**Background**

Workshops and product-development departments print jigs, housings and prototypes in engineering plastics, often with a second material for supports. We build and sell finished machines to them. We need a CoreXY filament 3D printer with two print heads that work independently. It stands on a bench and often runs overnight unattended.

**Goals**

- Either head prints a part that fills a 250 mm cube.
- The two heads can also print two copies at once, each up to 120 mm wide.
- The bed carries a 3 kg print.
- Heads travel at 400 mm/s and accelerate at 10 m/s².
- Layers go down to 0.1 mm, and the walls show no ripple that repeats with the height drive.
- The printer levels its bed itself, hot or cold.
- The bed reaches 110 °C within 15 minutes of a cold start; the nozzles reach 280 °C.
- The idle head leaves no drips on the print.

**Constraints**

- Volume: 100 machines a year.
- Cost: parts and bought units at most €2,400 a machine, including any tooling written off over the first year.
- Space: a bench bay 700 mm wide, 650 mm deep and 900 mm high, mains and network plugs aside.
- Mass: at most 40 kg, so that two people can lift it.
- Supply: 230 V, at most 1,000 W, through an IEC 60320 C14 inlet.
- Safety: mains parts can be reached only with a tool, metal parts are earthed, and one switch cuts all power.
- Surroundings: indoor workshop, 15 to 30 °C.
- A front door is sold separately. It must stay shut without a latch and lift away without tools.

The designer's answer:

## What the printer has to move

A 250 mm cube needs more than 250 mm of travel, because purge lines and wiping happen outside the part. I take 300 mm in y and z. In x each head travels 365 mm: 210 mm from the centre on its own side, 155 mm on the other. Both heads therefore share a strip 310 mm wide.

| Axis | Needed | Available |
|---|---|---|
| Y | beam and heads, about 2.5 kg × 10 m/s² = 25 N | two motors, 55 N each (0.35 N m on a 40 mm/turn pulley) |
| X, each head | about 0.5 kg × 10 m/s² = 5 N | 55 N |
| Z, each screw | print 3 kg + half the bed 1.5 kg + arm 0.5 kg = 49 N | 0.3 N m × 2π × 0.85 / 5 mm = 320 N |

The Z line assumes that the whole print sits over the rear support, which also carries nearly half the bed. The moving masses are estimates.

## Layout: what moves, and how it is held

| Choice | Taken | Weighed | Why it loses |
|---|---|---|---|
| Y motion | the beam moves, the bed only drops | the bed slides in y | bed 336 + travel 300 = 636 mm; no room for a frame in 650 |
| Head motors | on the frame, one belt per head | on the beam | two 0.39 kg motors add 0.78 kg to the beam |
| Bed supports | three | four | a fourth support rocks or twists the plate |
| Lifting | ball screws | trapezoidal screws | they hold without power, but slide and wear through long runs |
| Frame | bolted aluminium profile | welded 30 × 30 × 2 steel tube | 9.9 m at 0.84 kg/m extra adds 8 kg, and the rail faces need machining |

Two head positions and y make three unknowns, so two CoreXY belts can't fix them all. Y gets its own belts. Two motors, one at each end, keep the beam square, since each end has only one carriage 45 mm long and the rails lie 570 mm apart.

## Fitting four belts into two rear corners

Each rear corner carries one Y motor on top and one X motor below. Their shafts point at each other and end in F695 bearings in a 10 mm plate between them, so belt pull doesn't hang on the motor bearings alone. The belts run at three heights, and each head's belt passes freely through the other head. At the front, idlers sit in forks that an M4 screw pulls forward to set the tension.

The X beam is a 20 × 15 × 2 steel tube. With both heads in the middle, 10 N over 424 mm bends it by 10 × 424³ / (48 × 210,000 × 3,500) = 0.02 mm. The same tube in aluminium would bend three times as far, and would bow against its steel rail as the air warms.

## Keeping screw wobble out of the walls

A nut bolted firmly to the bed arm passes every bend of the screw to the print. Here nut and arm are joined by three rings with balls between them. The balls roll on hardened pins, one way below the middle ring and at right angles to that above it. The stack carries weight and stops the nut from turning, but gives 1.2 mm sideways in each direction. Two loose keeper screws stop it from parting.

The 15 mm rail and its carriage guide the arm. The bed's ball sits 57 mm inward of the screw, so 45 N there puts 2.6 N m into the carriage. At the end of the 440 mm post this tilts the rail by 0.00019 rad, or 0.01 mm at the ball.

A 5 mm lead and 200 steps give 0.025 mm a full step, so a 0.1 mm layer is four full steps.

The floor's underside is 60 mm above the bench. The bearing housing (22 mm) and a motor (38 mm) in line would use all of it before any coupling. The motor therefore stands beside the screw and drives it one to one by a short belt.

## A bed that grows but stays put

Between the front supports, 306 mm of aluminium grows by 306 × 0.000023 × 90 = 0.6 mm from cold to 110 °C. Each support is a 10 mm ball on two parallel pins: the front pairs run along x, the rear pair along y. The plate can grow, yet has one position. Magnets hold the balls down. The three screws can differ by up to 5 mm to level the plate, guided by a probe on the left head.

Heating takes about 3 kg × 0.8 kJ/kg K × 90 K / 600 W = 6 minutes before losses. At 24 V, 600 W would need 25 A against the supply's 14.6 A, so the heater runs on mains through a solid-state relay.

A parked nozzle rides onto a thin spring blade and bends it by 0.3 mm, which closes its tip. Silicone wipers on the front arms clean it, but they sink with the bed and reach it only until the print is 0.8 mm tall. For later changes of head, a wiper that stays at nozzle height has to be worked out.

## Materials and processes at 100 a year

The cost limit rules out moulds. An assumed €8,000 tool for the Z arm alone, over 300 arms, adds €80 a machine in the first year. Printing has no such start-up cost.

| Pieces | Material | Process | What it asks of the shape |
|---|---|---|---|
| Frame members, posts | aluminium 6063-T6 | sawn profile, drilled or tapped | one section throughout |
| Floor, tray, mains cover | aluminium 5052-H32, 3 and 2 mm | laser; tray and cover folded | 2 mm inner bend radius |
| Motor plates, joiners, head plates | aluminium 6061-T6, 4 and 5 mm | laser, drilled, tapped | flat parts |
| Bearing plates, 10 mm | aluminium 6061-T6 | laser, reamed | bearing seats finished after cutting |
| Bed plate, 6 mm | aluminium 6061-T6 | milled | faced on both sides |
| X beam | mild steel S235 | sawn tube | threads in separate strips inside |
| Bearing housings | steel C45 | milled | bores from one side; an earth thread in one flank |
| Z blocks, arms, outer coupling rings, head bodies, ducts | PA12 | nylon powder printing | openings for loose powder; pin holes reamed |
| Forks, tensioners, braces, door-magnet holders | ASA | filament printing | a flat face to print on |
| Inlet box and lid | ABS V0 | filament printing | open on one side |
| Ooze blades | stainless spring steel 301, 0.5 mm | laser, folded | 2 mm bend radius |
| Heat shields | stainless steel 304, 0.5 mm | laser, folded | 1 mm bend radius; a seam in front |

Motors, guides, C7 ball screws, bearings, belts, hot ends, extruders, the supply and the computer are bought.

## Power and moving cables

Supply, relay, controller and computer sit on a tray under the floor. A cover shuts in the mains wiring, and a separate box holds inlet, fuse and switch. The members are drilled after anodising, so the connectors touch bare metal and carry earth through the frame. The ball screws and Z motors sit in nylon, which cuts them off from it, so a lead runs from the frame to each bearing housing, and another from there to the aluminium slider under the motor's screws.

Each head has its own small board, so one four-core cable replaces a bundle of wires. The bed's two cables hang in a loop from an anchor on the rear post.

## Building and servicing it

1. Join the frame without its top members; fit the floor and Z rails.
2. Bolt the Z drives on from below and connect their earth leads, pass the screws down through them, then add couplings, arms and bed.
3. Build the rear corners, beam and heads; thread the belts.
4. Add the top members. Wire the tray on the bench, close its covers and hang it under the floor.

The bed lifts out once its two cables are unplugged and unclipped; the sensor cable plugs into the controller, so the tray must come down first. The tray is serviced from below, which is slower than opening a rear case but saves depth.

## Check against the brief

| Target | Verdict |
|---|---|
| 250 mm cube, either head | met: 310 × 300 × 300 mm |
| Two copies, 120 mm wide | met: 150 mm each, with 10 mm between them |
| 3 kg print | met: 49 N against 320 N on the worst screw; for prints at the rear corners, the seat magnets' pull is to be tested hot |
| 400 mm/s, 10 m/s² | force met; motor torque to be tested, at up to 850 rev/min for the X motors on a diagonal |
| 0.1 mm layers, no ripple | step size met; ripple to be tested |
| Self-levelling | means provided; accuracy to be tested hot and cold |
| Bed at 110 °C in 15 min, nozzles at 280 °C | to be tested |
| No drips | to be tested; a wiper for later changes of head is still missing |
| 100 a year | met: no piece needs a mould |
| €2,400 | not costed yet, which must be done before release; printing, stock profile and C7 screws serve it, brakes and panels add to it |
| 700 × 650 × 900 mm | met by the frame: about 620 × 570 × 780 with feet and rear cables; the cable and tube arches can rise above it with the heads at the rear, so their height, with the top panel over them, is to be tested; spool holders aren't in the model yet, and their place in the bay has to be worked out |
| 40 kg | estimated at 30 kg before panels and brakes; to be weighed with them |
| 230 V, 1,000 W, C14 inlet | not shown: 600 W heater + 350 W / 0.88 for the supply = 998 W, which leaves almost nothing for the heater's tolerance or high mains voltage; the real 24 V load has to be worked out, and the heater made smaller if the sum still doesn't fit |
| Mains closed, earthed, one switch | cover, box and switch provided; earthing missed on the beam and heads, and on the belt motors, which stand on anodised plates; all carry 24 V at most and have no earth lead; each must get one, which on beam and heads follows the travel, and the loops for these have to be worked out; earth paths and insulation to be tested |
| Door without latch | twelve magnets in six holders; pull to be tested |
| Overnight, unattended | a thermal fuse guards the bed heater; what cuts a nozzle heater whose switch sticks on has to be worked out |
| 15 to 30 °C around it | to be tested: warm-up at 15 °C; motors, boards and nylon at 30 °C |

Weak spots, of which I accept only the missing encoders and, if the seat magnets hold when hot, the rear corners:

- The Z motors have no brakes, so a loaded bed can sink when power is off. Each motor must get a brake on its back that closes without power and stands up through the floor; its room under the lowered arm and its cost have to be worked out.
- The main switch is at the rear, which is a poor place in a hurry. It must move to the front, with its mains wires closed in; their way past the tray has to be worked out.
- The axes have no encoders, so a lost step goes unnoticed.
- The bed's rear corners lie outside the three supports. The worst 3 kg print there is a solid wedge, 300 mm tall at 1.25 g/cm³. Its centre lies 85 mm outside the line through two supports; the bed's own centre lies 72 mm inside it, and the opposite front seat 278 mm. Print and bed weigh 30 N each, so that seat is pulled up with 30 × (85 − 72) / 278 = 1.4 N. Its magnet holds about 6 N and the arm below weighs 5 N; the magnet's pull when hot is to be tested.
- The heater block lies 3 mm from the PA12 head body and air duct, and the front arms reach under the bed heater. All of these need a temperature test, as do the motors and head boards, with the panels and door on to keep the heat in. PA12 melts near 180 °C, so a folded steel shield stands round the 280 °C block, about 1 mm clear of it and of the duct. The duct's screws clamp the shield's tab against the nylon, so the test must cover that spot too.
- Without its door and panels the printer leaves hot and moving parts within reach. Every machine must have fixed panels, the top one clear of the cable arches, and a switch that stops all movement and heating while the door is off; so each has to be ordered with a door. The panels' fixings, the top one's height and the switch's circuit have to be worked out.

The model below still lacks the earth leads of beam, heads and belt motors, the brakes, a cut-out for the nozzle heaters, the switch at the front, the panels and the door's switch, and all of them hold up its release: the earth leads because the brief wants metal parts earthed, the rest because someone could be burnt or caught.

design.py (build123d, millimetres) builds the pieces and their assembly, and ends with product, the parts list, where each made piece names the folder of its shop programs. Part 1 of 5:

FILE: design.py
"""CoreXY filament printer with two independent heads and a three-point ball-screw Z drive."""
import math
from contextlib import contextmanager
from functools import cache

from build123d import *


# ---- Frame
PROFILE = 30                                    # 3030 profile, slot 8
SLOT = [(4.1, 15), (4.1, 12.8), (8.25, 12.8), (8.25, 9.8), (4.45, 6)]      # one flank of a slot
CORE_BORE, CORNER_BORE, CORNER_BORE_AT, PROFILE_R = 6.8, 4.2, 11.6, 2
WIDTH, DEPTH, HEIGHT, FOOT_H = 600, 540, 750, 30
HALF = PROFILE / 2
SIDE_X, END_Y = WIDTH / 2 - HALF, DEPTH / 2 - HALF      # centre lines of the members
IN_X, IN_Y = SIDE_X - HALF, END_Y - HALF                # their inner faces
BASE_TOP, GANTRY_Z, TOP_Z = FOOT_H + PROFILE, 530, FOOT_H + HEIGHT
POST_L = GANTRY_Z - PROFILE - BASE_TOP
CONNECTOR_AT, CONNECTOR_D, CONNECTOR_DEPTH, ANCHOR_D, ANCHOR_STUD = 17.5, 11, 23, 6.6, 7.5
FOOT_D, CORE_THREAD, CORE_TAP = 50, 8, 25
KEY_HOLE, LIP = 6.5, HALF - SLOT[1][1]          # the posts' hidden screws are tightened through their members
CLEAR = {2.2: 2.7, 2.5: 2.9, 2.9: 3.4, 3: 3.4, 4: 4.5, 5: 5.5, 6: 6.6}     # clearance holes, ISO 273 medium
PILOT = {2.2: 1.7, 2.9: 2.3}                    # for thread-forming screws in plastic
INSERT_L = {3: 4, 4: 6, 5: 6, 6: 8}             # heat-set inserts, in a hole of d + 1
LEAD_IN, PLAY = 0.5, 0.4                        # PLAY: across a printed pocket
EDGE_BREAK = 0.3                                # chamfered on the cut edges of floor, bed, tray and uprights
PIN_PRESS, BEARING_PRESS = 0.03, 0.08           # in reamed and bored seats
WASHER_M3, WASHER_M6, WASHER_SEAT, LUG_T = (3.2, 7, 0.5), (6.4, 12, 1.6), 12.8, 0.8
NYLOC = {4: (7, 5), 5: (8, 6.2), 12: (18, 14.4)}      # ISO 10511: flats, height
CLINCH = {3: (4.2, 6.3, 1.5), 4: (5.4, 7.9, 2)}  # hole, body, height
PITCH = {2.5: 0.45, 3: 0.5, 4: 0.7, 5: 0.8, 6: 1, 8: 1.25}

# ---- Floor and fittings
FLOOR_T, FLOOR_GAP = 3, 0.5
FLOOR_TOP = BASE_TOP + FLOOR_T
SEAM_SCREW = 15
FLOOR_SCREWS = [(s * x, y) for s in (-1, 1) for x, y in ((255, END_Y), (30, END_Y), (SIDE_X, 225))]
GROMMET_AT, GROMMET_HOLE = (-32, 228), 20
BRACE, BRACE_TIP, BRACE_SCREW, BRACE_GRIP = 60, 4, 42, 3.5
DOOR_MAGNET, DOOR_MAGNET_PITCH, DOOR_HOLDER_Z = (12, 3), 40, (169, 404, 640)
DOOR_HOLDER_W, DOOR_HOLDER_L, DOOR_HOLDER_GRIP, SET_BACK = 14.5, 54, 9, 2
TUBE_D, CLIP_T, CLIP_Z, TUBE_X, TUBE_Y = 4, 4.5, (124, 338), 267, 236
GUIDE_AT, GUIDE_SCREW_X, HOLDER_SCREW_X, SADDLE_H, SADDLE_GRIP = (199, 230), 184, 24, 11, 5
GUIDE_FOOT, COLLET_THREAD = -15, 5              # the tube's collet is screwed in from below
UMBILICAL_D, CABLE_SQUEEZE = 5, 0.4             # every clamp and clip is that much closer than its cable
UMBILICAL_GRIP, UMBILICAL_PITCH = UMBILICAL_D - CABLE_SQUEEZE, 5.2
HOLDER_H, HOLDER_NECK, HOLDER_CAP_Z, HOLDER_CAP_SCREWS = 42, (20, 16), 31, [(-7.4, 36.5), (7.4, 36.5)]
UMBILICAL_CLIP, CLIP_SCREW = (11, UMBILICAL_GRIP), 11.5      # the room inside it
LIGHT, LIGHT_SCREW, LIGHT_TILT, LIGHT_AT, LIGHT_GRIP = (300, 14), 110, 30, (-17, -11), 5
LED_COUNT, LED_PITCH = 18, LIGHT_SCREW / 7
PCB_T = 1.6

# ---- Z units. Each has its screw on the origin and its post toward +y
POST_FACE, Z_FRONT_Y, Z_TRAVEL = 60, -210, 300
Z_FRONT_X, Z_REAR_Y = IN_X - POST_FACE, IN_Y - POST_FACE
Z_RAIL_L, Z_RAIL_FROM, Z_RAIL_HOLES, Z_RAIL_GRIP = 395, 65, [15 + 60 * k for k in range(7)], 9.7      # HGR15
Z_BLOCK_H, Z_BLOCK_L, Z_BLOCK_HOLES = 28, 61.4, 26                                                   # HGH15CA
SCREW_D, SCREW_LEAD, SCREW_TOP = 16, 5, 390
BALL_TRACK = 3.3                                # for balls of 1/8 inch
JOURNAL_D, STUB_D, TOP_JOURNAL_D, THREAD_END = 12, 8, 10, -40
HOUSING, HOUSING_H, HOUSING_R, HOUSING_HOLES = 44, 22, 4, 31
FIXED_BEARING, TOP_BEARING = (12, 17.1, 28, 8), (10, 15.1, 26, 8)  # 6001 and 6000: bore, inner ring, outside, width
SEAL_D, SEAL_T, GLAND_H, COLLAR_D, COLLAR_H = 24, 3, 3, 16, 5
Z_MOTOR_Y, Z_MOTOR_FACE, Z_MOTOR_L, Z_MOTOR_SHAFT = -50, -39, 38, 15
Z_BELT_Z, Z_BELT_W, BLOCK_PLATE, BLOCK_GRIP = -50.3, 6, 4, 7.5
SKIRT, SKIRT_WALL = (Z_MOTOR_Y - 28, Z_MOTOR_Y - 2), 3      # guards the motor's pulley; it ends 3 above the ground
Z_MOTOR_SHIFT = 4                               # its slots: half to slip the belt on, half to tension it
SLIDER, SLIDER_T, SLIDER_GAP = (41, -22, 20.5), 6, 22      # under the motor's screws: width, from and to
SLIDER_EARTH, HOUSING_EARTH_Z = (15.75, 5), -8             # M4 threads for the earth leads of motor and ball screw
JACK_Z = Z_MOTOR_FACE - BLOCK_PLATE - SLIDER_T / 2         # the screw that draws the slider out
TAIL_SCREW_X, WING_X, WING_SCREWS = 12, END_Y + Z_FRONT_Y, (-59, -18, 18)
RETAINER_SCREW_Z, RETAINER_GRIP = 33, 4.5       # above the top bearing's seat

# ---- Floating coupling and arm; heights count from the nut's flange
NUT_Z, NUT_D, NUT_L, NUT_PCD = 384, 28, 38, 38      # DIN 69051 form B
NUT_FLANGE, NUT_FLATS, NUT_FLANGE_T = 48, 40, 10
RING_T, RING_GAP, RING_R, LOBE_W, RUNOUT = 8, 1, 26, 16, 2.4
TRACK_R, TRACK_BALL, TRACK_PIN, TRACK_GAUGE, TRACK_MAGNET = 21, 4, (3, 10), 4, (8, 3)
TRACK_DEPTH = math.sqrt(((TRACK_BALL + TRACK_PIN[0]) / 2) ** 2 - (TRACK_GAUGE / 2) ** 2) - RING_GAP / 2
NUT_ROOM = NUT_D + RUNOUT + 0.2
TRACK_SLOT, TRACK_SLOT_DEPTH = (8, 4.6), 2
MIDDLE_D, MIDDLE_BORE, MIDDLE_FILLET = 43, 31, 3.5
KEEPERS, KEEPER_L, KEEPER_HEAD, KEEPER_LUG = [(24, -17), (-24, 17)], 30, 7, (29, 32.5)
KEEPER_ROOM = KEEPER_HEAD + RUNOUT + 0.2
UPPER_SCREWS, UPPER_SCREW_SEAT, UPPER_BOSS = [(6.8, -17.5), (-6.8, 17.5)], 47, 8      # a boss round each insert
ARM_BOTTOM, ARM_TOP, ARM_TIP, ARM_SCREW_SEAT = 22, 61, -69, 20.5
ARM_MID, ARM_WALL = 42.5, 2.4
ARM_ACCESS, ARM_WINDOW, ARM_SLOT = 7.4, 5, 6    # the ways for the carriage's screws, and the openings in them
NOSE_SLOT = (-43, -28)                          # where the lower ways leave through the nose's underside
RING_PLAY = 0.5                                 # across the upper ring's pocket
SEAT_Y, SEAT_BALL, SEAT_PIN, SEAT_GAUGE, SEAT_PIN_FROM = -57, 10, (3, 16), 10, -63
SEAT_MAGNET, SEAT_MAGNET_GAP = (8, 8), 0.8      # below the pins and clear of them; it pulls the ball down with about 6 N
SEAT_MAGNET_Z = ARM_TOP - SEAT_BALL / 2 - SEAT_MAGNET_GAP - SEAT_MAGNET[1]
SEAT_ROOM, BED_GROWTH = SEAT_BALL + 1.8, 1      # the hot plate moves its balls outward by 0.7 at most
SEAT_PIN_Z = ARM_TOP - math.sqrt(((SEAT_BALL + SEAT_PIN[0]) / 2) ** 2 - (SEAT_GAUGE / 2) ** 2)
CROSS_PIN, CROSS_PIN_Y, CROSS_PIN_Z = (4, 35), -65.1, (49.5, 56)
WIPER_Y, WIPER_SCREW, WIPER_GRIP, WIPER_BLADE, WIPER_BLADE_AT = -32.5, 7, 3, (27, 12, 3), (19, 13)

# ---- Bed
BED_X, BED_FRONT, BED_REAR, BED_T, BED_TAB, BED_R = 160, -217, 119, 6, (12, 131), 4
STUDS = [(-Z_FRONT_X - SEAT_Y, Z_FRONT_Y), (Z_FRONT_X + SEAT_Y, Z_FRONT_Y), (0, Z_REAR_Y + SEAT_Y)]
BALL_FLAT, STUD_L, MAGNET_T, SHEET_T, FILM_T, SHEET_TAB_X = 4, 12, 1.5, 0.5, 0.2, 93
BED_Z = NUT_Z + ARM_TOP + BALL_FLAT + STUD_L
BED_TOP = BED_Z + BED_T + MAGNET_T + SHEET_T + FILM_T
HEATER, HEATER_T, EARTH_AT, BED_CLIP_Y = 296, 1.5, (-105, 109), 110
HEATER_END = (BED_FRONT + BED_REAR + HEATER) / 2
# The bed's two sheathed cables hang in a loop left of the rear arm: diameter, x, and the side of their clips' screws
BED_CABLES = {"mains": (6.4, -66, -1), "sensor": (3.4, -57, 1)}
P_CLIP_T, P_CLIP_TAB, P_CLIP_W, P_CLIP_SCREW = 1, 1.6, 10, 4.5      # band with lining, tab, width, screw from the loop
ANCHOR_Z, ANCHOR_BAR, ANCHOR_FOOT, ANCHOR_SCREW = 400, (66, 8, 16), (5, 12, 48), 16      # on the rear post, behind the raised bed
POST_CLIPS, POST_EARTH_Z = {"mains": (150, 355), "sensor": (130, 335)}, 105
LOOP_Z = 300                                    # down to here the loop hangs straight, wherever the bed is

# ---- Gantry; heights count from the top of the gantry members, y from the beam's centre
BEAM_Y, Y_RANGE, HEAD_X, HEAD_GAP = -17.5, (-140, 160), 210, 55
RAIL_PITCH, RAIL_GRIP, BLOCK_H, BLOCK_L, BLOCK_HOLES = 25, 3.5, 13, 45.4, 20      # MGN12H
Y_RAIL_L, Y_RAIL_MID, X_RAIL_L = 360, BEAM_Y + sum(Y_RANGE) / 2, 470
OVERRUN = 0.5                                   # from the end of the working travel to the solid stop
BEAM_L, BEAM_W, BEAM_H, BEAM_WALL, BEAM_R, BEAM_Z, BEAM_SCREWS = 472, 20, 15, 2, 3, -29, (212, 228)
PLATE_T, LOWER_PLATE_T, SPACER_D, SPACER_BORE, NUT_STRIP_W = 4, 5, 8, 5.3, 12
BELT_W, BELT_T, IDLER_D, IDLER_H, PULLEY_D, PULLEY_TEETH, BELT_PITCH = 9, 1.4, 13, 12, 12.2, 20, 2      # GT2
BELT_GAP, BELT_GROOVE, GROOVE_SUNK = 0.75, 1.2, 0.2      # a jaw: the slit for the belt's back, and the grooves for its teeth
BELT_LAND = BELT_T / 2 - BELT_GAP
IDLER_R, PULLEY_R = (IDLER_D + BELT_T) / 2, (PULLEY_D + BELT_T) / 2
Y_BELT_Z, X_BELT_Z, X_BELT_Y = 25, {-1: -9, 1: -22}, 17      # the left head's belt is the upper one
OUTER_X = 259
INNER_X = OUTER_X - 2 * IDLER_R
FRONT_IDLER, CORNER_IDLER, GUIDE_IDLER, MOTOR_AT = (OUTER_X, -238), (OUTER_X, 231), (INNER_X, 189), (231, 219)      # a socket passes between the motor and the corner idler's nut
MOTOR, MOTOR_HOLES, MOTOR_PILOT, MOTOR_L, MOTOR_SHAFT = 42.3, 31, 22, 48, 38      # NEMA 17, long shaft
BEARING_PLATE_T, POST_RECESS = 10, 6
SHAFT_BEARING, SHAFT_FLANGE = (5, 7.6, 13, 4), (15, 1)      # F695 on the end of each belt motor's shaft
SHAFT_SEAT = SHAFT_BEARING[2] - 0.01            # M7
CORNER_STUD, JOINER_STUD = (5, 85), (10, 55)    # DIN 938 and 835: the end in the plate, and the post above it
CORNER_POSTS, CORNER_TOP = [(SIDE_X, 205), (SIDE_X, 228), (222, END_Y)], 40
JOINER_POSTS = [(OUTER_X, -18), (INNER_X, -18)]
JOINER_IDLERS = [(INNER_X, X_BELT_Y - IDLER_R), (INNER_X, X_BELT_Y + IDLER_R)]
CLAMP_GRIP, STOP_H, STOP_X, STOP_SCREW, JOINER_END = 9, 15, 237.5, (246, -27.5), 21
TENSIONER_W, TENSIONER_D, TENSIONER_H, TENSIONER_GRIP = 22, 25, 86, 9
TENSIONER_SCREWS, FORK, FORK_BACK = {-1: (8, -32), 1: (8, -5)}, (16.8, 20), -20
FORK_BOSS, FORK_NUT_SUNK = 1, 1.5               # the bosses bear on the idler's inner rings only
SWITCH_TRAVEL, SWITCH_SPARE, PLUNGER_D = 0.8, 1, 2.4      # pressed at home, and what is left then
X_PLUNGER, Y_PLUNGER, SWITCH_SCREW = 11, 7, 9.5
Y_STOP_AT, Y_STOP_W, Y_STOP_BACK = 192, 20, -5  # its screw, from the rail's middle
Y_STOP_FACE = (Y_RANGE[1] - Y_RANGE[0]) / 2 + JOINER_END + OVERRUN - Y_STOP_AT
Y_SWITCH_FACE, Y_SWITCH_Z = Y_STOP_FACE + 2.5, 18

# ---- Head; x counts from the nozzle
NOZZLE_Y, NOZZLE_Z, HEAD_W = -37.5, -60, 44
PAD_Z = BEAM_Z + BEAM_H + BLOCK_H
PLATE_Z, BODY_BOTTOM, BODY_FRONT, BODY_BACK = 6, -33, -52.5, 24
DECK_Z = PLATE_Z + PLATE_T
HEATER_TOP, HEATER_R, FILAMENT_BORE = -36, 6.5, 2
NOZZLE_SHIM = 0.5                               # 1 as cut; peeled until both nozzles stand level
HOT_END_PCD, FAN_Z, FAN_HOLES, FAN_T = 16, -10, 32, 10      # 40 mm fan
BLOWER_Z, BLOWER_SCREWS, BLOWER_LUG = -13, [(17, 4), (-17, -30)], 6
GRIP_W, GRIP_H, GRIP_EARS = 22, 10.2, (28, 2.5)
SWITCH, SWITCH_AT = (12.8, 5.8, 6), (20.5, -20)
GEAR_AT, EXTRUDER_RATIO, EXTRUDER_SCREWS, FOOT_T = (-6, 29), 7.5, [(-17.5, -39.5), (17.5, -39.5)], 4
DUCT_SCREWS, DUCT_GRIP, DUCT_FLOOR, PROBE_SCREWS = [(-5, -19.5), (5, -19.5)], 3, -54, [(0, 18), (0, 27)]
HORN = [(16, 4, 20, -54, -37), (-4, 9, 22, -49, -37), (-20, 10, 22, -49, -37), (-28, 11.5, 22, -53, -41), (-46.5, 11.5, 22, -53, -41)]      # y, x from and to, z from and to
JET_ANGLE, JET_AIM, JET = 45, 4, (5.5, 14)      # each outlet blows down on the layer, that far from the nozzle's tip; its gap and width
SHIELD_T, SHIELD_W, SHIELD_R, SHIELD_Z, SHIELD_TAB = 0.5, 16, 1, (-51, -34.5), (8, 18)      # stands round the heater; its tab's neck and width
HOLDER_SCREWS, UMBILICAL_AT, UMBILICAL_TOP = [(-18, 9), (18, 9)], (-4, 26), 82
SHELF_Z, RELIEF_R, RELIEF_SCREW = (60, 67), 7.5, 6.5
HEAD_BOARD, HEAD_BOARD_AT, HEAD_BOARD_HOLES = (40, 42), (-6, 0.5, 38.5), [(-16.5, -17.5), (16.5, 17.5)]
HOLDER_WALL, PLUG_H = (-6.5, -2.9), 17.6        # the board's pins stand 1.8 out of its back; a mated Micro-Fit plug
HEAD_SOCKETS = {"umbilical": (-6, 15.5), "motor": (6.5, 17.3), "hot end": (-6, -16.8), "probe": (6.5, -17.3), "blower": (15.7, -17.3),
                "fan": (-16.6, -9.5), "switch": (-16.6, -2), "sensor": (-16.6, 5.5)}
BLADE_T, BLADE_W, BLADE_R, BLADE_PRESS = 0.5, 9, 2, 0.3      # a leaf spring; the parked nozzle bends it down by BLADE_PRESS
BLADE_X, BLADE_KNEE, BLADE_LAND, BLADE_RAMP = 250, -49, 6, (5, 20)      # the land runs on past the nozzle; the ramp's length and angle
BLADE_SCREW, BLADE_EAR, BLADE_SHIFT = (243, -37.5), (238, 12), 3        # its ear: inner end and height; its slot sets the height
BLADE_EAR_Y, OOZE_BRACKET_H, OOZE_SCREWS, OOZE_GRIP = NOZZLE_Y - BLADE_W / 2 - BLADE_R, 9, [(242.5, -6.5), (260, -6.5)], 6

# ---- Electrics on a tray under the floor
TRAY_X, TRAY_Y, TRAY_T, TRAY_DROP, TRAY_WALL_X, TRAY_WALL, TRAY_BEND_R = 293, (-150, 90), 2, 16, 262, 44, 2
TRAY_EARS, TRAY_NOTCH, TRAY_NOTCHES = (TRAY_Y[0] + 10, TRAY_Y[1] - 10), 120, ((100, 32), (0, 16))      # front and rear: x, height of the sill
TRAY_Z, TRAY_EAR_R = FOOT_H - TRAY_DROP - TRAY_T, 3
TRAY_SCREWS = [(s * SIDE_X, y) for s in (-1, 1) for y in (-125, 65)]
SUPPLY_AT, SUPPLY, SUPPLY_HOLES = (-197, -35), (215, 115, 30), (150, 50)      # LRS-350, its terminals to the rear
CONTROLLER_AT, CONTROLLER = (75, -75), (170, 110)
CONTROLLER_HOLES = [(x, 50) for x in (-80, -33, 33, 80)] + [(x, -50) for x in (-80, -28.5, 40, 80)]
DRIVER_PITCH, DRIVER_Y = 22, 32
DRIVER_X = {motor: DRIVER_PITCH * (k - 3) for k, motor in enumerate(("z left", "x right", "y left", "z rear", "y right", "x left", "z right"))}
SOCKETS = {**{motor: (x, 49) for motor, x in DRIVER_X.items()}, "supply": (-78, -22), "left head": (-58, -48), "right head": (-38, -48), "left light": (-20, -48),
           "right light": (-8, -48), "relay": (4, -48), "y switch": (16, -48), "thermistor": (28, -48), "computer": (60, -48), "blower": (79, 12)}
COMPUTER_AT, COMPUTER_HOLES = (205, 30), (58, 49)      # Raspberry Pi, its ports to the left
RELAY_AT, RELAY_HOLES = (-106, 45), 47.6
COOLER_AT = (192, -43)                          # blows along the row of drivers
COVER_X, COVER_FOOT, COVER_GAP = (-261, -70), 16, 0.3      # shuts in all that carries mains voltage
COVER_SCREWS = [(x, y) for x in (COVER_X[0] - 10, COVER_X[1] + 10) for y in (-100, 40)]
VENT, VENT_Z, VENT_PITCH, VENTS = (20, 2), 22, 6, {-1: (-30, 33), 1: (-25, 13)}      # slots in its left and right wall: middle, count
COVER_GROMMET, COVER_GROMMET_AT = 13, (-97, 24)      # for the 24 V leads only
INLET_X, INLET_BOX, INLET_WALL, INLET_EAR, INLET_GRIP = -165, (110, 75, 26), 2, 63, 5      # hangs under the rear member
INLET_Z = FOOT_H - INLET_BOX[2] / 2
NECK_W, SPIGOT, NECK_SCREW = 40, (16, 9.5), 14  # the neck leads the mains wires to the tray, its spigot through the tray's wall
NECK_Z = FOOT_H - SPIGOT[1] / 2
LID_SCREWS, LID_BOSS, LID_GRIP = [(s * x, y) for s in (-1, 1) for x, y in ((49, 246), (49, 201), (14, 108))], 5, 2.4
OUTLET_Y, OUTLET_THREAD = GROMMET_AT[1], 16     # the bed's socket, in the box's right wall
PORT_X, PORT_Z, PORT_CUT, PORT_SCREWS, PORT_WALL, PORT_EAR = 140, 15, (16.5, 14), 27, 3, 28      # the network socket, under the rear member
SOCKET_X, SOCKET_CUT, SOCKET_HOLES = -22, (27.5, 20), 40      # IEC 60320 C14
FUSE_X, FUSE_CUT, ROCKER_X, ROCKER_CUT = 17, 12.7, 39, (19.2, 13)
TRAY_SPACER = (CLEAR[5], 14, TRAY_DROP)
MAINS_EARTH, BOND_EARTH = (-106, -30), (-30, 10)      # studs: under the cover, and outside it for the frame's leads
SIDE_EARTH_Y, REAR_EARTH_X, STANDOFF_H, STANDOFF_D = 120, -110, 8, 4.2


# ======== Features
CUT = Mode.SUBTRACT
AXES = {"X": (Plane.YZ, (1, 0, 0), 1), "Y": (Plane.XZ, (0, 1, 0), -1), "Z": (Plane.XY, (0, 0, 1), 1)}


def both(size):
    return -size / 2, size / 2


def corners(a, b=None, at=(0, 0)):
    """Four points on a rectangle."""
    return [(at[0] + u, at[1] + v) for u in both(a) for v in both(b or a)]


def on_circle(d, count=4, start=45, at=(0, 0)):
    turns = [math.radians(start + 360 * k / count) for k in range(count)]
    return [(at[0] + d / 2 * math.cos(t), at[1] + d / 2 * math.sin(t)) for t in turns]


def mirrored(points):
    """Closes a half outline about u = 0."""
    return points + [(-u, v) for u, v in reversed(points)]


def handed(points, side):
    return [(side * u, v) for u, v in points]


def push(sketch, axis, span, mode=Mode.ADD):
    """Extrudes a sketch along an axis. Its u, v are y, z for X; x, z for Y; x, y for Z."""
    plane, way, sense = AXES[axis]
    return extrude(plane.offset(sense * min(span)) * sketch, amount=max(span) - min(span), dir=way, mode=mode)


def prism(axis, points, span, mode=Mode.ADD, r=0):
    with BuildSketch() as outline:
        Polygon(*points, align=None)
        if r:
            fillet(outline.vertices(), r)
    return push(outline.sketch, axis, span, mode)


def block(x, y, z, mode=Mode.ADD, r=0, axis="Z"):
    """A box between limits; r rounds its edges along the axis."""
    u, v, span = {"X": (y, z, x), "Y": (x, z, y), "Z": (x, y, z)}[axis]
    return prism(axis, [(min(u), min(v)), (max(u), min(v)), (max(u), max(v)), (min(u), max(v))], span, mode, r)


def rods(axis, points, d, span, mode=Mode.ADD):
    with BuildSketch() as circles:
        with Locations(*points):
            Circle(d / 2)
    return push(circles.sketch, axis, span, mode)


def bores(axis, points, d, span):
    return rods(axis, points, d, span, CUT)


def slots(points, size, span):
    """Upright slots that run along y."""
    with BuildSketch() as outlines:
        with Locations(*points):
            SlotOverall(*size, rotation=90)
    return push(outlines.sketch, "Z", span, CUT)


def strip(points, thick, r):
    """The section of a bent strip, about its middle line; r is the bends' inner radius."""
    with BuildSketch() as section:
        with BuildLine():
            FilletPolyline(*points, radius=r + thick / 2)
        trace(line_width=thick)
    return section.sketch


def hexagon(axis, at, flats, span, mode=Mode.ADD):
    return prism(axis, on_circle(flats / math.cos(math.pi / 6), 6, 0, at), span, mode)


def turned(profile, at=(0, 0), mode=Mode.ADD):
    """Revolves a profile of (radius, z) about an upright axis."""
    with BuildSketch(Plane.XZ) as section:
        Polygon(*profile, align=None)
    return revolve(Pos(*at) * section.sketch, Axis((*at, 0), (0, 0, 1)), mode=mode)


def seat(d, mouth, floor, at=(0, 0), lead=LEAD_IN):
    """An upright bore with a lead-in chamfer at its mouth."""
    step = math.copysign(lead, floor - mouth)
    return turned([(0, mouth), (d / 2 + lead, mouth), (d / 2, mouth + step), (d / 2, floor), (0, floor)], at, CUT)


def insert_seats(points, d, mouth, way, depth=None):
    """Holes for heat-set inserts, with room for the screw's tip behind the insert's shoulder."""
    bores("Z", points, d + 1, (mouth, mouth + way * INSERT_L[d]))
    bores("Z", points, CLEAR[d], (mouth, mouth + way * (depth or INSERT_L[d] + 2)))


def countersink_d(d):      # ISO 10642
    return round(2.24 * d, 2)


def countersinks(points, d, top):
    r = countersink_d(d) / 2
    for at in points:
        turned([(0, top), (r, top), (0, top - r)], at, CUT)


def groove_row(count):
    """Where the grooves of a belt's jaw lie: along the belt, and across it from its centre line toward its teeth."""
    return [(BELT_PITCH * (k - (count - 1) / 2), GROOVE_SUNK - BELT_LAND) for k in range(count)]


def tangents(wheels):
    """Where a closed belt meets and leaves each wheel (x, y, r); r is negative where it turns clockwise. Gives its headings there."""
    headings = []
    for (x0, y0, r0), (x1, y1, r1) in zip(wheels, wheels[1:] + wheels[:1]):
        headings.append(math.atan2(y1 - y0, x1 - x0) - math.asin((r1 - r0) / math.hypot(x1 - x0, y1 - y0)))
    wraps = []
    for (_, _, r), meets, leaves in zip(wheels, headings[-1:] + headings, headings):
        sense = math.copysign(1, r)
        wraps.append((meets, meets + sense * (sense * (leaves - meets) % math.tau)))
    return wraps


def on_wheel(wheel, heading, out=0):
    x, y, r = wheel
    return x + (r + out) * math.sin(heading), y - (r + out) * math.cos(heading)


def belt_outline(wheels, out):
    arcs = [[on_wheel(wheel, h, out) for h in (a, (a + b) / 2, b)] for wheel, (a, b) in zip(wheels, tangents(wheels))]
    with BuildSketch() as outline:
        with BuildLine():
            for arc, following in zip(arcs, arcs[1:] + arcs[:1]):
                ThreePointArc(*arc)
                Line(arc[2], following[0])
        make_face()
    return outline.sketch


# ======== Standard parts and bought units
@cache
def make_cap_screw(d, length):      # ISO 4762
    head, key = {2.5: (4.5, 2), 3: (5.5, 2.5), 4: (7, 3), 5: (8.5, 4), 6: (10, 5)}[d]
    with BuildPart() as screw:
        turned([(0, -length), (d / 2, -length), (d / 2, 0), (head / 2, 0), (head / 2, 0.9 * d), (0.45 * head, d), (0, d)])
        hexagon("Z", (0, 0), key, (0.45 * d, d), CUT)
    return screw.part


@cache
def make_button_screw(d, length):      # ISO 7380
    head, high, key = {3: (5.7, 1.65, 2), 4: (7.6, 2.2, 2.5), 5: (9.5, 2.75, 3), 6: (10.5, 3.3, 4), 8: (14, 4.4, 5)}[d]
    with BuildPart() as screw:
        turned([(0, -length), (d / 2, -length), (d / 2, 0), (head / 2, 0), (head / 2, 0.2 * high), (0.4 * head, 0.65 * high), (0.24 * head, high), (0, high)])
        hexagon("Z", (0, 0), key, (0.35 * high, high), CUT)
    return screw.part


@cache
def make_countersunk_screw(d, length):      # ISO 10642
    with BuildPart() as screw:
        turned([(0, -length), (d / 2, -length), (d / 2, -0.62 * d), (1.12 * d, 0), (0, 0)])
        hexagon("Z", (0, 0), {3: 2, 4: 2.5}[d], (-0.4 * d, 0), CUT)
    return screw.part


@cache
def make_tapping_screw(d, length):      # pan head, cross recess
    head, high = 1.9 * d, 0.83 * d
    with BuildPart() as screw:
        turned([(0, -length), (0.1 * d, -length), (d / 2, 0.8 * d - length), (d / 2, 0), (head / 2, 0), (head / 2, 0.58 * high), (0.33 * head, high), (0, high)])
        block(both(d), both(0.2 * d), (high / 2, high), CUT)
        block(both(0.2 * d), both(d), (high / 2, high), CUT)
    return screw.part


@cache
def make_keeper_screw():      # M3 with a wafer head
    with BuildPart() as screw:
        turned([(0, -KEEPER_L), (1.5, -KEEPER_L), (1.5, 0), (KEEPER_HEAD / 2, 0), (KEEPER_HEAD / 2, 2), (0, 2)])
        hexagon("Z", (0, 0), 2, (0.6, 2), CUT)
    return screw.part


@cache
def make_set_screw(d, length):      # ISO 4026
    with BuildPart() as screw:
        turned([(0, -length), (0.38 * d, -length), (d / 2, 0.12 * d - length), (d / 2, 0), (0, 0)])
        hexagon("Z", (0, 0), d / 2, (-d / 2, 0), CUT)
    return screw.part


@cache
def make_stud(end, length):      # M5 at both ends, plain between them; z = 0 is the plate's face
    with BuildPart() as stud:
        turned([(0, -end), (2, -end), (2.5, LEAD_IN - end), (2.5, length - LEAD_IN), (2, length), (0, length)])
    return stud.part


@cache
def make_nut(d, flats, high):
    with BuildPart() as nut:
        hexagon("Z", (0, 0), flats, (0, high))
        bores("Z", [(0, 0)], d, (0, high))
    return nut.part


@cache
def make_clinch_nut(d):
    hole, body, high = CLINCH[d]
    with BuildPart() as nut:
        turned([(d / 2, -0.9), (hole / 2, -0.9), (hole / 2, 0), (body / 2, 0), (body / 2, high), (d / 2, high)])
    return nut.part


@cache
def make_shaft_seal():      # its lip lies back from the bearing, which is on top
    with BuildPart() as seal:
        lip, rim = COLLAR_D / 2, SEAL_D / 2
        turned([(lip, 0), (rim, 0), (rim, SEAL_T), (rim - 2, SEAL_T), (rim - 2, SEAL_T - 0.7), (lip, SEAL_T - 0.7)])
    return seal.part


@cache
def make_sleeve(bore, outside, length):
    """Washers, shims, standoffs and bearing rings."""
    with BuildPart() as sleeve:
        turned([(bore / 2, 0), (outside / 2, 0), (outside / 2, length), (bore / 2, length)])
    return sleeve.part


def ball_race(play):
    r, middle = SHAFT_BEARING[1] / 2 + play, SHAFT_FLANGE[1] - SHAFT_BEARING[3] / 2
    return [(r, SHAFT_FLANGE[1] - SHAFT_BEARING[3]), (r, middle - 0.8 + play), (r - 0.6, middle - 0.8 + play), (r - 0.6, middle + 0.8 - play), (r, middle + 0.8 - play), (r, SHAFT_FLANGE[1])]


@cache
def make_shaft_ring():      # the inner ring of an F695
    bore, race = SHAFT_BEARING[0] / 2, ball_race(0)
    with BuildPart() as ring:
        turned([(bore, race[0][1]), *race, (bore, race[-1][1])])
    return ring.part


@cache
def make_flanged_ring():      # its outer ring; z = 0 lies under the flange
    outside, (flange, thick), race = SHAFT_BEARING[2] / 2, SHAFT_FLANGE, ball_race(0.05)
    with BuildPart() as ring:
        turned([(outside, race[0][1]), (outside, 0), (flange / 2, 0), (flange / 2, thick), *race[::-1]])
    return ring.part


@cache
def make_insert(d):
    with BuildPart() as insert:
        turned([(d / 2, 0), (d / 2 + 0.5, 0), (d / 2 + 0.5, -INSERT_L[d]), (d / 2, -INSERT_L[d])])
    return insert.part


@cache
def make_pin(d, length):
    """Dowel pins, studs, plungers and disc magnets."""
    with BuildPart() as pin:
        Cylinder(d / 2, length, align=(Align.CENTER, Align.CENTER, Align.MIN))
    return pin.part


@cache
def make_track_ball():
    with BuildPart() as ball:
        Sphere(TRACK_BALL / 2)
    return ball.part


@cache
def make_bed_ball():      # steel ball, tapped M4
    with BuildPart() as ball:
        Sphere(SEAT_BALL / 2)
        block(both(SEAT_BALL), both(SEAT_BALL), (BALL_FLAT, SEAT_BALL), CUT)
        bores("Z", [(0, 0)], 4, (BALL_FLAT - 7.5, BALL_FLAT))
    return ball.part


@cache
def make_slot_nut(d):      # hammer nut for slot 8; z = 0 is the profile's face, the slot runs along y
    with BuildPart() as nut:
        turned([(d / 2, -0.6), (3.9, -0.6), (3.9, -LIP), (7.8, -LIP), (7.8, -5), (5.8, -7), (d / 2, -7)])
        block(both(16), both(7.8), (-7, 0), Mode.INTERSECT)
    return nut.part


@cache
def make_connector_anchor():      # z = 0 is the member's end; its M6 stud takes a slot nut
    with BuildPart() as anchor:
        r = ANCHOR_D / 2
        turned([(0, -24), (r, -24), (r, -1), (3, -1), (3, ANCHOR_STUD), (0, ANCHOR_STUD)])
        block((r - 0.5, r), both(ANCHOR_D), (-CONNECTOR_AT - 4, 4 - CONNECTOR_AT), CUT)      # the screw's cone seat
    return anchor.part


@cache
def make_connector_barrel():      # z = 0 is the member's face
    with BuildPart() as barrel:
        turned([(0, -21), (5.4, -21), (5.4, 0), (6.3, 0), (6.3, 0.8), (0, 0.8)])
        bores("Y", [(0, -HALF)], ANCHOR_D, both(CONNECTOR_D))
        bores("Z", [(0, 0)], 8, (-HALF + 2, 1))
    return barrel.part


@cache
def make_foot():
    with BuildPart() as foot:
        r = FOOT_D / 2
        turned([(0, 0), (r - 3, 0), (r - 1.5, 3), (r - 1.5, 4), (r, 4), (r, 15), (9, 25), (0, 25)])
        with PolarLocations(r - 4, 12):      # the pad's tread
            Box(8, 2, 2, mode=CUT)
        hexagon("Z", (0, 0), 13, (25, FOOT_H))
        rods("Z", [(0, 0)], CORE_THREAD, (FOOT_H, FOOT_H + 20))
    return foot.part


@cache
def make_corner_bracket():      # die-cast 28 x 28; its corner is on the origin
    with BuildPart() as bracket:
        prism("Z", [(0, 0), (28, 0), (28, 4.5), (4.5, 28), (0, 28)], both(28))
        block((4.5, 28), (4.5, 28), both(22), CUT)
        bores("Y", [(19, 0)], CLEAR[6], (0, 5))
        bores("X", [(19, 0)], CLEAR[6], (0, 5))
    return bracket.part


@cache
def make_grommet(hole, thick):
    with BuildPart() as grommet:
        r = hole / 2
        turned([(r - 1.5, -1.5), (r + 1.5, -1.5), (r + 1.5, 0), (r, 0), (r, thick), (r + 2, thick), (r + 1, thick + 2), (r - 1.5, thick + 2)])
    return grommet.part


@cache
def make_tube_collet():      # bored right through; the tube goes in from the top, and can't go back
    with BuildPart() as collet:
        rods("Z", [(0, 0)], 6, (-COLLET_THREAD, 0))
        hexagon("Z", (0, 0), 10, (0, 7))
        turned([(0, 7), (3, 7), (3, 8.2), (4.5, 8.2), (4.5, 9.2), (0, 9.2)])
        bores("Z", [(0, 0)], TUBE_D + 0.2, (-COLLET_THREAD, 10))
    return collet.part


Z_RAIL = [(7.5, 0), (7.5, 4), (5.5, 6), (5.5, 9), (7.5, 11), (7.5, 13), (5.5, 15)]      # half sections: across, high
MINI_RAIL = [(6, 0), (6, 4.2), (5, 5), (5, 6), (6, 6.8), (6, 8)]


def rail_holes(length):
    count = int(length // RAIL_PITCH) + 1
    return [RAIL_PITCH * (k - (count - 1) / 2) for k in range(count)]


@cache
def make_z_rail():      # lies on z = 0 and runs along y
    with BuildPart() as rail:
        prism("Y", mirrored(Z_RAIL), (0, Z_RAIL_L))
        holes = [(0, y) for y in Z_RAIL_HOLES]
        bores("Z", holes, CLEAR[4], (0, 15))
        bores("Z", holes, 7.5, (Z_RAIL_GRIP, 15))
    return rail.part


@cache
def make_z_carriage():
    with BuildPart() as carriage:
        block(both(34), both(39.4), (4.3, Z_BLOCK_H))
        block(both(33.4), both(Z_BLOCK_L - 5), (4.6, Z_BLOCK_H - 4), r=1.5, axis="Y")      # ball returns
        block(both(32.6), both(Z_BLOCK_L), (5, Z_BLOCK_H - 4.5), r=1.5, axis="Y")          # end seals
        rods("Y", [(-11, 12), (11, 12)], 4.5, both(Z_BLOCK_L + 3))                         # their screws
        prism("Y", mirrored([(u + 0.05, v + 0.05) for u, v in Z_RAIL]), both(2 * Z_BLOCK_L), CUT)
        bores("Z", corners(Z_BLOCK_HOLES), 4, (Z_BLOCK_H - 5, Z_BLOCK_H))
    return carriage.part


@cache
def make_mini_rail(length):
    with BuildPart() as rail:
        prism("Y", mirrored(MINI_RAIL), both(length))
        holes = [(0, y) for y in rail_holes(length)]
        bores("Z", holes, 3.5, (0, 8))
        bores("Z", holes, 6, (RAIL_GRIP, 8))
    return rail.part


@cache
def make_mini_carriage():
    with BuildPart() as carriage:
        block(both(27), both(32.4), (3, BLOCK_H))
        block(both(26.4), both(BLOCK_L), (3.2, BLOCK_H - 0.5), r=1, axis="Y")
        prism("Y", mirrored([(u + 0.05, v + 0.05) for u, v in MINI_RAIL]), both(BLOCK_L), CUT)
        bores("Z", corners(BLOCK_HOLES), 3, (BLOCK_H - 3.5, BLOCK_H))
        for end in both(BLOCK_L):      # the end seals, with their screws and the oil hole
            way = math.copysign(1, end)
            bores("Y", [(-9.6, 8.5), (9.6, 8.5)], 4.4, (end - 0.6 * way, end))
            rods("Y", [(-9.6, 8.5), (9.6, 8.5)], 3.6, (end - 0.6 * way, end))
            bores("Y", [(0, 10.3)], 2, (end - 2 * way, end))
    return carriage.part


@cache
def make_ball_screw():
    r, shoulder, journal = SCREW_D / 2, COLLAR_H - GLAND_H, (TOP_JOURNAL_D + 0.01) / 2      # m5
    end, top = Z_MOTOR_FACE - Z_MOTOR_SHAFT, SCREW_TOP + TOP_BEARING[3]
    with BuildPart() as one_turn:
        with BuildSketch(Plane.XZ):
            with Locations((r + 0.1, 0)):
                Circle(BALL_TRACK / 2)
        sweep(path=Edge.make_helix(SCREW_LEAD, SCREW_LEAD, r + 0.1), is_frenet=True)
    with BuildPart() as screw:
        turned([(0, end), (STUB_D / 2 - 0.5, end), (STUB_D / 2, end + 0.5), (STUB_D / 2, THREAD_END), (JOURNAL_D / 2, THREAD_END), (JOURNAL_D / 2, shoulder), (r, shoulder),
                (r, SCREW_TOP), (journal, SCREW_TOP), (journal, top - 0.5), (journal - 0.5, top), (0, top)])
        block(both(STUB_D), (STUB_D / 2 - 0.5, STUB_D), (end, end + 13), CUT)      # flat for the set screw
        add([Pos(0, 0, k * SCREW_LEAD) * Rot(0, 0, 90) * one_turn.part for k in range(1, SCREW_TOP // SCREW_LEAD - 1)], mode=CUT, clean=False)
    return screw.part


@cache
def make_ball_nut():      # z = 0 is the flange's upper face
    r, top, flange = NUT_D / 2, NUT_L - NUT_FLANGE_T, (-NUT_FLANGE_T, 0)
    with BuildPart() as nut:
        rods("Z", [(0, 0)], NUT_FLANGE, flange)
        block(both(NUT_FLATS), both(NUT_FLANGE), flange, Mode.INTERSECT)
        turned([(0, 0), (r, 0), (r, top - 1), (r - 1, top), (0, top)])
        hexagon("Y", (0, -NUT_FLANGE_T / 2), 7, (-NUT_FLANGE / 2 - 1.5, 1 - NUT_FLANGE / 2))      # plug of the grease port
        bores("Z", [(0, 0)], SCREW_D + 0.1, (-NUT_FLANGE_T, top))
        bores("Z", on_circle(NUT_PCD) + on_circle(NUT_PCD, 2, 90), CLEAR[5], flange)
    return nut.part


@cache
def make_stator(length):      # NEMA 17; face on z = 0, socket toward +y
    def octagon(cut):
        a = MOTOR / 2
        return mirrored([(a - cut, -a), (a, cut - a), (a, a - cut), (a - cut, a)])
    with BuildPart() as stator:
        prism("Z", octagon(6), (-length, 0))
        prism("Z", octagon(3), (-8, 0))
        prism("Z", octagon(3), (-length, 9 - length))
        rods("Z", [(0, 0)], MOTOR_PILOT, (0, 2))
        block(both(16), (MOTOR / 2, MOTOR / 2 + 5), (1 - length, 8 - length))
        bores("Z", [(0, 0)], 26, (9 - length, -8))
        bores("Z", [(0, 0)], 5.1, (2 - length, 2))
        bores("Z", corners(MOTOR_HOLES), 3, (-4.5, 0))
    return stator.part


@cache
def make_rotor(length, shaft):
    with BuildPart() as rotor:
        rods("Z", [(0, 0)], 5, (2.1 - length, shaft))
        rods("Z", [(0, 0)], 25.6, (9.1 - length, -8.1))
        block(both(5), (2, 3), (2.5, shaft), CUT)      # flat for the set screw
    return rotor.part


def pulley_sizes(belt):
    """Half the toothed width, the hub's top and the set screw's height, all from the belt's centre."""
    return {BELT_W: (5.5, 14.5, 10.5), Z_BELT_W: (3.5, 8.3, 5.9)}[belt]


@cache
def make_pulley(belt, bore):      # GT2, 20 teeth
    half, top, screw = pulley_sizes(belt)
    with BuildPart() as pulley:
        turned([(bore / 2, -half - 0.7), (8, -half - 0.7), (8, -half), (PULLEY_D / 2, -half), (PULLEY_D / 2, half), (8, half), (8, top), (bore / 2, top)])
        bores("Z", on_circle(PULLEY_D - 0.3, PULLEY_TEETH, 0), 1.15, (-half, half))
        bores("Y", [(0, screw)], 3, (0, 8))
        if belt == BELT_W:      # a second set screw
            bores("X", [(0, screw)], 3, (0, 8))
    return pulley.part


@cache
def make_idler():      # F695, 695, F695
    with BuildPart() as idler:
        face, ring, (flange, thick) = IDLER_H / 2, SHAFT_BEARING[1] / 2, SHAFT_FLANGE      # both rings are as wide; the shield lies back
        half = [(2.5, face), (ring, face), (ring, face - 0.3), (5.7, face - 0.3), (5.7, face), (flange / 2, face), (flange / 2, face - thick), (IDLER_D / 2, face - thick)]
        turned(half + [(r, -z) for r, z in reversed(half)])
    return idler.part


def make_belt(wheels, width):
    with BuildPart() as belt:
        push(belt_outline(wheels, BELT_T / 2), "Z", both(width))
        push(belt_outline(wheels, -BELT_T / 2), "Z", both(width), CUT)
    return belt.part


@cache
def make_z_belt():
    return make_belt([(0, 0, PULLEY_R), (0, Z_MOTOR_Y, PULLEY_R)], Z_BELT_W)


@cache
def make_y_belt():      # cut from the roll; its ends meet in the clamp
    return make_belt([(*FRONT_IDLER, IDLER_R), (*CORNER_IDLER, IDLER_R), (*MOTOR_AT, PULLEY_R), (*GUIDE_IDLER, -IDLER_R)], BELT_W)


def x_belt_wheels(side):
    """A head's CoreXY belt: joiner, front idler, both rear corners, motor, guide idler, other joiner."""
    y = BEAM_Y + X_BELT_Y
    return [(side * INNER_X, y - IDLER_R, -side * IDLER_R), (side * FRONT_IDLER[0], FRONT_IDLER[1], side * IDLER_R),
            (side * CORNER_IDLER[0], CORNER_IDLER[1], side * IDLER_R), (-side * CORNER_IDLER[0], CORNER_IDLER[1], side * IDLER_R),
            (-side * MOTOR_AT[0], MOTOR_AT[1], -side * PULLEY_R), (-side * GUIDE_IDLER[0], GUIDE_IDLER[1], side * IDLER_R),
            (-side * INNER_X, y + IDLER_R, side * IDLER_R)]


X_BELT_ENDS = [(INNER_X + IDLER_R, -160), (-INNER_X - IDLER_R, 175)]      # between these the gantry changes the belt's shape


@cache
def make_x_belt():
    wheels = x_belt_wheels(1)
    arcs = [[on_wheel(wheel, h) for h in (a, (a + b) / 2, b)] for wheel, (a, b) in zip(wheels, tangents(wheels))][1:-1]
    with BuildPart() as belt:
        with BuildSketch() as run:
            with BuildLine():
                Line(X_BELT_ENDS[0], arcs[0][0])
                for arc, following in zip(arcs, arcs[1:] + [X_BELT_ENDS[1:]]):
                    ThreePointArc(*arc)
                    Line(arc[2], following[0])
            trace(line_width=BELT_T)
        push(run.sketch, "Z", both(BELT_W))
    return belt.part


@cache
def make_switch(screwed=False):      # plunger toward +x
    with BuildPart() as switch:
        block((-SWITCH[0], 0), both(SWITCH[1]), (-SWITCH[2], 0))
        bores("X", [(0, -SWITCH[2] / 2)], PLUNGER_D + 0.1, (-5.5, 0))
        if screwed:
            bores("Z", [(-SWITCH_SCREW, 0)], CLEAR[2.2], (-SWITCH[2], 0))
    return switch.part


SINK_TOP, SINK_TAP = PLATE_Z - NOZZLE_SHIM, 6.5


@cache
def make_heat_sink():      # with the heat break; axis on the origin, heights as on the head
    fins = [point for k in range(8) for z in [PLATE_Z - 7 - 3.5 * k] for point in ((11, z), (5, z), (5, z - 2), (11, z - 2))]
    with BuildPart() as sink:
        turned([(1, SINK_TOP), (11, SINK_TOP), *fins, (11, -29), (2, -29), (2, HEATER_TOP), (1, HEATER_TOP)])
        bores("Z", on_circle(HOT_END_PCD), 3, (SINK_TOP - SINK_TAP, SINK_TOP))
    return sink.part

@cache
def make_hot_end():      # heater in its silicone sock, and nozzle
    with BuildPart() as hot_end:
        turned([(1, HEATER_TOP), (HEATER_R, HEATER_TOP), (HEATER_R, -51), (4.5, -53), (3.5, -53), (3.5, -57), (0.6, NOZZLE_Z), (0.2, NOZZLE_Z), (0.2, NOZZLE_Z + 1), (1, NOZZLE_Z + 2.5)])
    return hot_end.part


@cache
def make_fan():      # 40 x 40 x 10, blowing toward -z
    with BuildPart() as fan:
        block(both(40), both(40), (0, FAN_T), r=3.5)
        bores("Z", [(0, 0)], 38, (0, FAN_T))
        rods("Z", [(0, 0)], 20, (0, FAN_T - 0.5))
        block(both(39), both(2), (0, 1.5))
        block(both(2), both(39), (0, 1.5))
        with Locations((0, 0, 5.5)):
            with PolarLocations(13.5, 7):
                Box(8.5, 9, 0.8, rotation=(35, 0, 0))
        bores("Z", corners(FAN_HOLES), CLEAR[3], (0, FAN_T))
    return fan.part


@cache
def make_blower():      # 40 x 40 x 20, outlet downward; as it lies on the head
    with BuildPart() as blower:
        y = (BODY_BACK, BODY_BACK + 20)
        block(both(40), y, (BODY_BOTTOM, BODY_BOTTOM + 40), r=2, axis="Y")
        bores("Y", [(0, BLOWER_Z)], 28, (y[0] + 2, y[1]))
        block(both(24), (y[0] + 2, y[1] - 2), (BODY_BOTTOM, BLOWER_Z), CUT)
        rods("Y", [(0, BLOWER_Z)], 16, (y[0], y[1] - 3))
        bores("Y", BLOWER_SCREWS, CLEAR[3], y)
        bores("Y", BLOWER_SCREWS, 7.5, (y[0] + BLOWER_LUG, y[1]))
    return blower.part


@cache
def make_extruder_housing():      # with lever, tension knob and filament sensor; as it lies on the head
    with BuildPart() as housing:
        front, back = -46.5, -29
        block(both(42), (-43, -33), (DECK_Z, DECK_Z + FOOT_T), r=3)
        prism("Y", [(-13, DECK_Z + 1), (12, DECK_Z + 1), (12, 45), (-8, 45), (-13, 36)], (front + 2, back))
        rods("Y", [GEAR_AT], 18, (front, back))
        rods("Y", [GEAR_AT], 36, (back, -24))
        prism("Y", [(4, 16), (12, 16), (14, 22), (14, 46), (12.5, 56), (9, 56), (9, 36), (4, 33)], (front, back - 1), r=1)      # lever
        rods("Y", [(6.5, GEAR_AT[1]), (9, 19)], 4, (front - 0.8, front))
        rods("X", [(-32, 41)], 3, (12, 20))
        rods("X", [(-32, 41)], 8, (18, 29))                                                                                  # tension knob
        prism("Y", [(-17, 42), (8, 42), (8, 66), (-8, 66), (-17, 60)], (-44, back), r=1.5)                                   # sensor
        turned([(0, 66), (4.2, 66), (4.2, 67), (2.8, 67), (2.8, 68), (3.8, 68), (3.8, 69), (0, 69)], (0, NOZZLE_Y))         # the tube's collet
        bores("Y", [GEAR_AT], 8.1, (front, -24))
        bores("Y", [GEAR_AT], 12, (front, front + 0.8))
        bores("Y", [GEAR_AT], 10.4, (NOZZLE_Y - 4, NOZZLE_Y + 4))
        bores("Z", [(0, NOZZLE_Y)], 2, (DECK_Z, 69))
        bores("Z", [(0, NOZZLE_Y)], TUBE_D + 0.2, (60, 69))
        bores("Z", EXTRUDER_SCREWS, CLEAR[3], (DECK_Z, DECK_Z + FOOT_T))
    return housing.part


@cache
def make_extruder_gear():
    with BuildPart() as gear:
        rods("Y", [GEAR_AT], 8, (-46.3, -26.5))
        rods("Y", [GEAR_AT], 10.2, (NOZZLE_Y - 3.9, NOZZLE_Y + 3.9))
        hexagon("Y", GEAR_AT, 4, (-46.3, -44), CUT)
    return gear.part


@cache
def make_extruder_stator():
    with BuildPart() as stator:
        rods("Y", [GEAR_AT], 36.5, (-24, -7))
        rods("Y", on_circle(41, 2, 45, GEAR_AT), 7.5, (-24, -21.5))
        bores("Y", [GEAR_AT], 18.4, (-21, -10))
        bores("Y", [GEAR_AT], 5.1, (-24, -8))
    return stator.part


@cache
def make_extruder_rotor():
    with BuildPart() as rotor:
        rods("Y", [GEAR_AT], 5, (-26, -8.1))
        rods("Y", [GEAR_AT], 18, (-20.9, -10.1))
    return rotor.part


@cache
def make_probe():
    with BuildPart() as probe:
        block(both(12), (-14, 32), (DUCT_FLOOR - PCB_T, DUCT_FLOOR), r=2)
        rods("Z", [(0, -14)], 17, (DUCT_FLOOR - PCB_T, DUCT_FLOOR))
        bores("Z", PROBE_SCREWS, CLEAR[2.2], (DUCT_FLOOR - PCB_T, DUCT_FLOOR))
    return probe.part


LEAD_EXIT = (BED_CABLES["mains"][1] - 10, BED_CABLES["sensor"][1] + 10)


@cache
def make_heater():
    with BuildPart() as heater:
        block(both(HEATER), (HEATER_END - HEATER, HEATER_END), (-HEATER_T, 0), r=5)
        block(LEAD_EXIT, (HEATER_END - 25, HEATER_END), (-9, 0), r=4)      # both sheaths end in this potting, with fuse and thermistor
    return heater.part


@cache
def make_earth_lug(d):      # ring terminal, its barrel toward +y
    with BuildPart() as lug:
        rods("Z", [(0, 0)], 2 * d + 0.5, (0, LUG_T))
        block(both(4), (0, d + 4), (0, LUG_T))
        rods("Y", [(0, 2)], 4.2, (d + 3, d + 10))
        block(both(5), (0, d + 10), (-1, 0), CUT)
        bores("Z", [(0, 0)], d + 0.3, (0, LUG_T))
    return lug.part


@cache
def make_cable_clip(width, high):      # the cables run along y; its screw is toward +x
    with BuildPart() as clip:
        block(both(width + 2 * LUG_T), both(12), (0, high + LUG_T))
        block((0, CLIP_SCREW + 5), both(12), (0, LUG_T))
        block(both(width), both(12), (0, high), CUT)
        bores("Z", [(CLIP_SCREW, 0)], CLEAR[4], (0, LUG_T))
    return clip.part


def p_clip_sizes(name):
    """The height of the cable's centre, and the screw's distance from it."""
    r = (BED_CABLES[name][0] - CABLE_SQUEEZE) / 2 + P_CLIP_T
    return r, r + P_CLIP_SCREW


@cache
def make_p_clip(name):      # DIN 3016; the cable runs along y, the screw is toward +x
    r, screw = p_clip_sizes(name)
    with BuildPart() as clip:
        rods("Y", [(0, r)], 2 * r, both(P_CLIP_W))
        block((0, screw + P_CLIP_SCREW), both(P_CLIP_W), (0, P_CLIP_TAB))
        bores("Y", [(0, r)], 2 * (r - P_CLIP_T), both(P_CLIP_W))
        bores("Z", [(screw, 0)], CLEAR[4], (0, P_CLIP_TAB))
    return clip.part


@cache
def make_edge_grommet():      # over the sill of a notch in the tray
    with BuildPart() as strip:
        block(both(TRAY_NOTCH - 10), both(TRAY_T + 2.4), (-4, 1.5), r=1, axis="X")
        block(both(TRAY_NOTCH), both(TRAY_T), (-4, 0), CUT)
    return strip.part


@cache
def make_supply():
    length, width, high = SUPPLY
    with BuildPart() as supply:
        block(both(length), both(width), (0, high))
        block((length / 2 - 16, length / 2), (2 - width / 2, width / 2 - 2), (18, high), CUT)      # terminal strip
        for k in range(-4, 5):
            block((length / 2 - 15, length / 2 - 2), (9.5 * k + 4, 9.5 * k + 5.5), (18, 22))
        bores("Z", [(-55, 15)], 56, (high - 2, high))                                              # fan
        bores("Z", corners(*SUPPLY_HOLES), 4, (0, 3.5))                                            # for 3 of screw at most
    return supply.part


@cache
def make_relay():
    with BuildPart() as relay:
        block(both(58), both(45), (0, 23), r=2)
        for s in (-1, 1):
            block((s * 19, s * 30), both(10), (3, 23), CUT)
        for y in both(28):      # finger covers
            block(both(58), (y - 8.5, y + 8.5), (23, 32), r=2)
        bores("Z", corners(44, 28), 4.5, (25, 32))
        bores("Z", [(x, 0) for x in both(RELAY_HOLES)], CLEAR[4], (0, 3))
    return relay.part


@cache
def make_inlet():      # flange on z = 0
    with BuildPart() as inlet:
        block(both(SOCKET_HOLES + 10), both(22.5), (0, 3), r=6)
        block(both(SOCKET_CUT[0] - PLAY), both(SOCKET_CUT[1] - PLAY), (-17, 0))
        prism("Z", mirrored([(12.2, -8.2), (12.2, 3.2), (7.2, 8.2)]), (-14, 3), CUT)
        for x, y in ((-7, -2), (0, 2), (7, -2)):      # pins, and their tabs behind
            block((x - 1, x + 1), (y - 2, y + 2), (-24, 0))
        bores("Z", [(x, 0) for x in both(SOCKET_HOLES)], CLEAR[2.9], (0, 3))
    return inlet.part


def barbs(width):
    """Two spring wings that catch behind the inlet box's wall."""
    for s in (-1, 1):
        prism("Y", handed([(width / 2 - 1, -INLET_WALL), (width / 2 + 0.5, -INLET_WALL), (width / 2 - 1, -INLET_WALL - 7)], s), both(3))


@cache
def make_fuse_holder():      # flange on z = 0
    with BuildPart() as holder:
        r = (FUSE_CUT - PLAY) / 2
        turned([(0, -32), (r, -32), (r, 0), (7.5, 0), (7.5, 2), (5, 3), (0, 3)])
        block(both(8), both(1.2), (1.5, 3), CUT)
        barbs(FUSE_CUT)
    return holder.part


@cache
def make_rocker():      # flange on z = 0
    with BuildPart() as rocker:
        block(both(21), both(15), (0, 2), r=1)
        block(both(ROCKER_CUT[0] - PLAY), both(ROCKER_CUT[1] - PLAY), (-11, 0))
        prism("Y", [(-8, 2), (8, 2), (8, 5), (0, 3), (-8, 3)], both(10))
        for x, y in corners(8, 6):
            block((x - 0.4, x + 0.4), (y - 2.4, y + 2.4), (-17, -11))
        barbs(ROCKER_CUT[0])
    return rocker.part


@cache
def make_bed_socket():      # M12 power socket to IEC 61076-2-111; flange on z = 0
    with BuildPart() as socket:
        rods("Z", [(0, 0)], OUTLET_THREAD, (-10, 0))
        hexagon("Z", (0, 0), 19, (0, 4))
        rods("Z", [(0, 0)], 14.5, (4, 10))
        bores("Z", [(0, 0)], 12, (2, 10))
    return socket.part


BED_PLUG_L = 48


@cache
def make_bed_plug():      # slim enough to pass the floor's grommet; heights as on its socket
    with BuildPart() as plug:
        turned([(0, 3), (6, 3), (6, 10), (7.8, 10), (7.8, 19), (7, 19), (7, 38), (4.5, BED_PLUG_L), (0, BED_PLUG_L)])
    return plug.part


@cache
def make_network_socket():      # RJ45; its flange lies under z = 0
    with BuildPart() as socket:
        block(both(PORT_SCREWS + 9), both(9), (-6, 0), r=4)
        block(both(19), both(17), (-28, 0), r=2)
        block(both(11.9), both(7), (-14, 0), CUT)
        block(both(6.2), (-6, 0), (-14, 0), CUT)
        bores("Z", [(x, 0) for x in both(PORT_SCREWS)], 3, (-6, 0))
    return socket.part
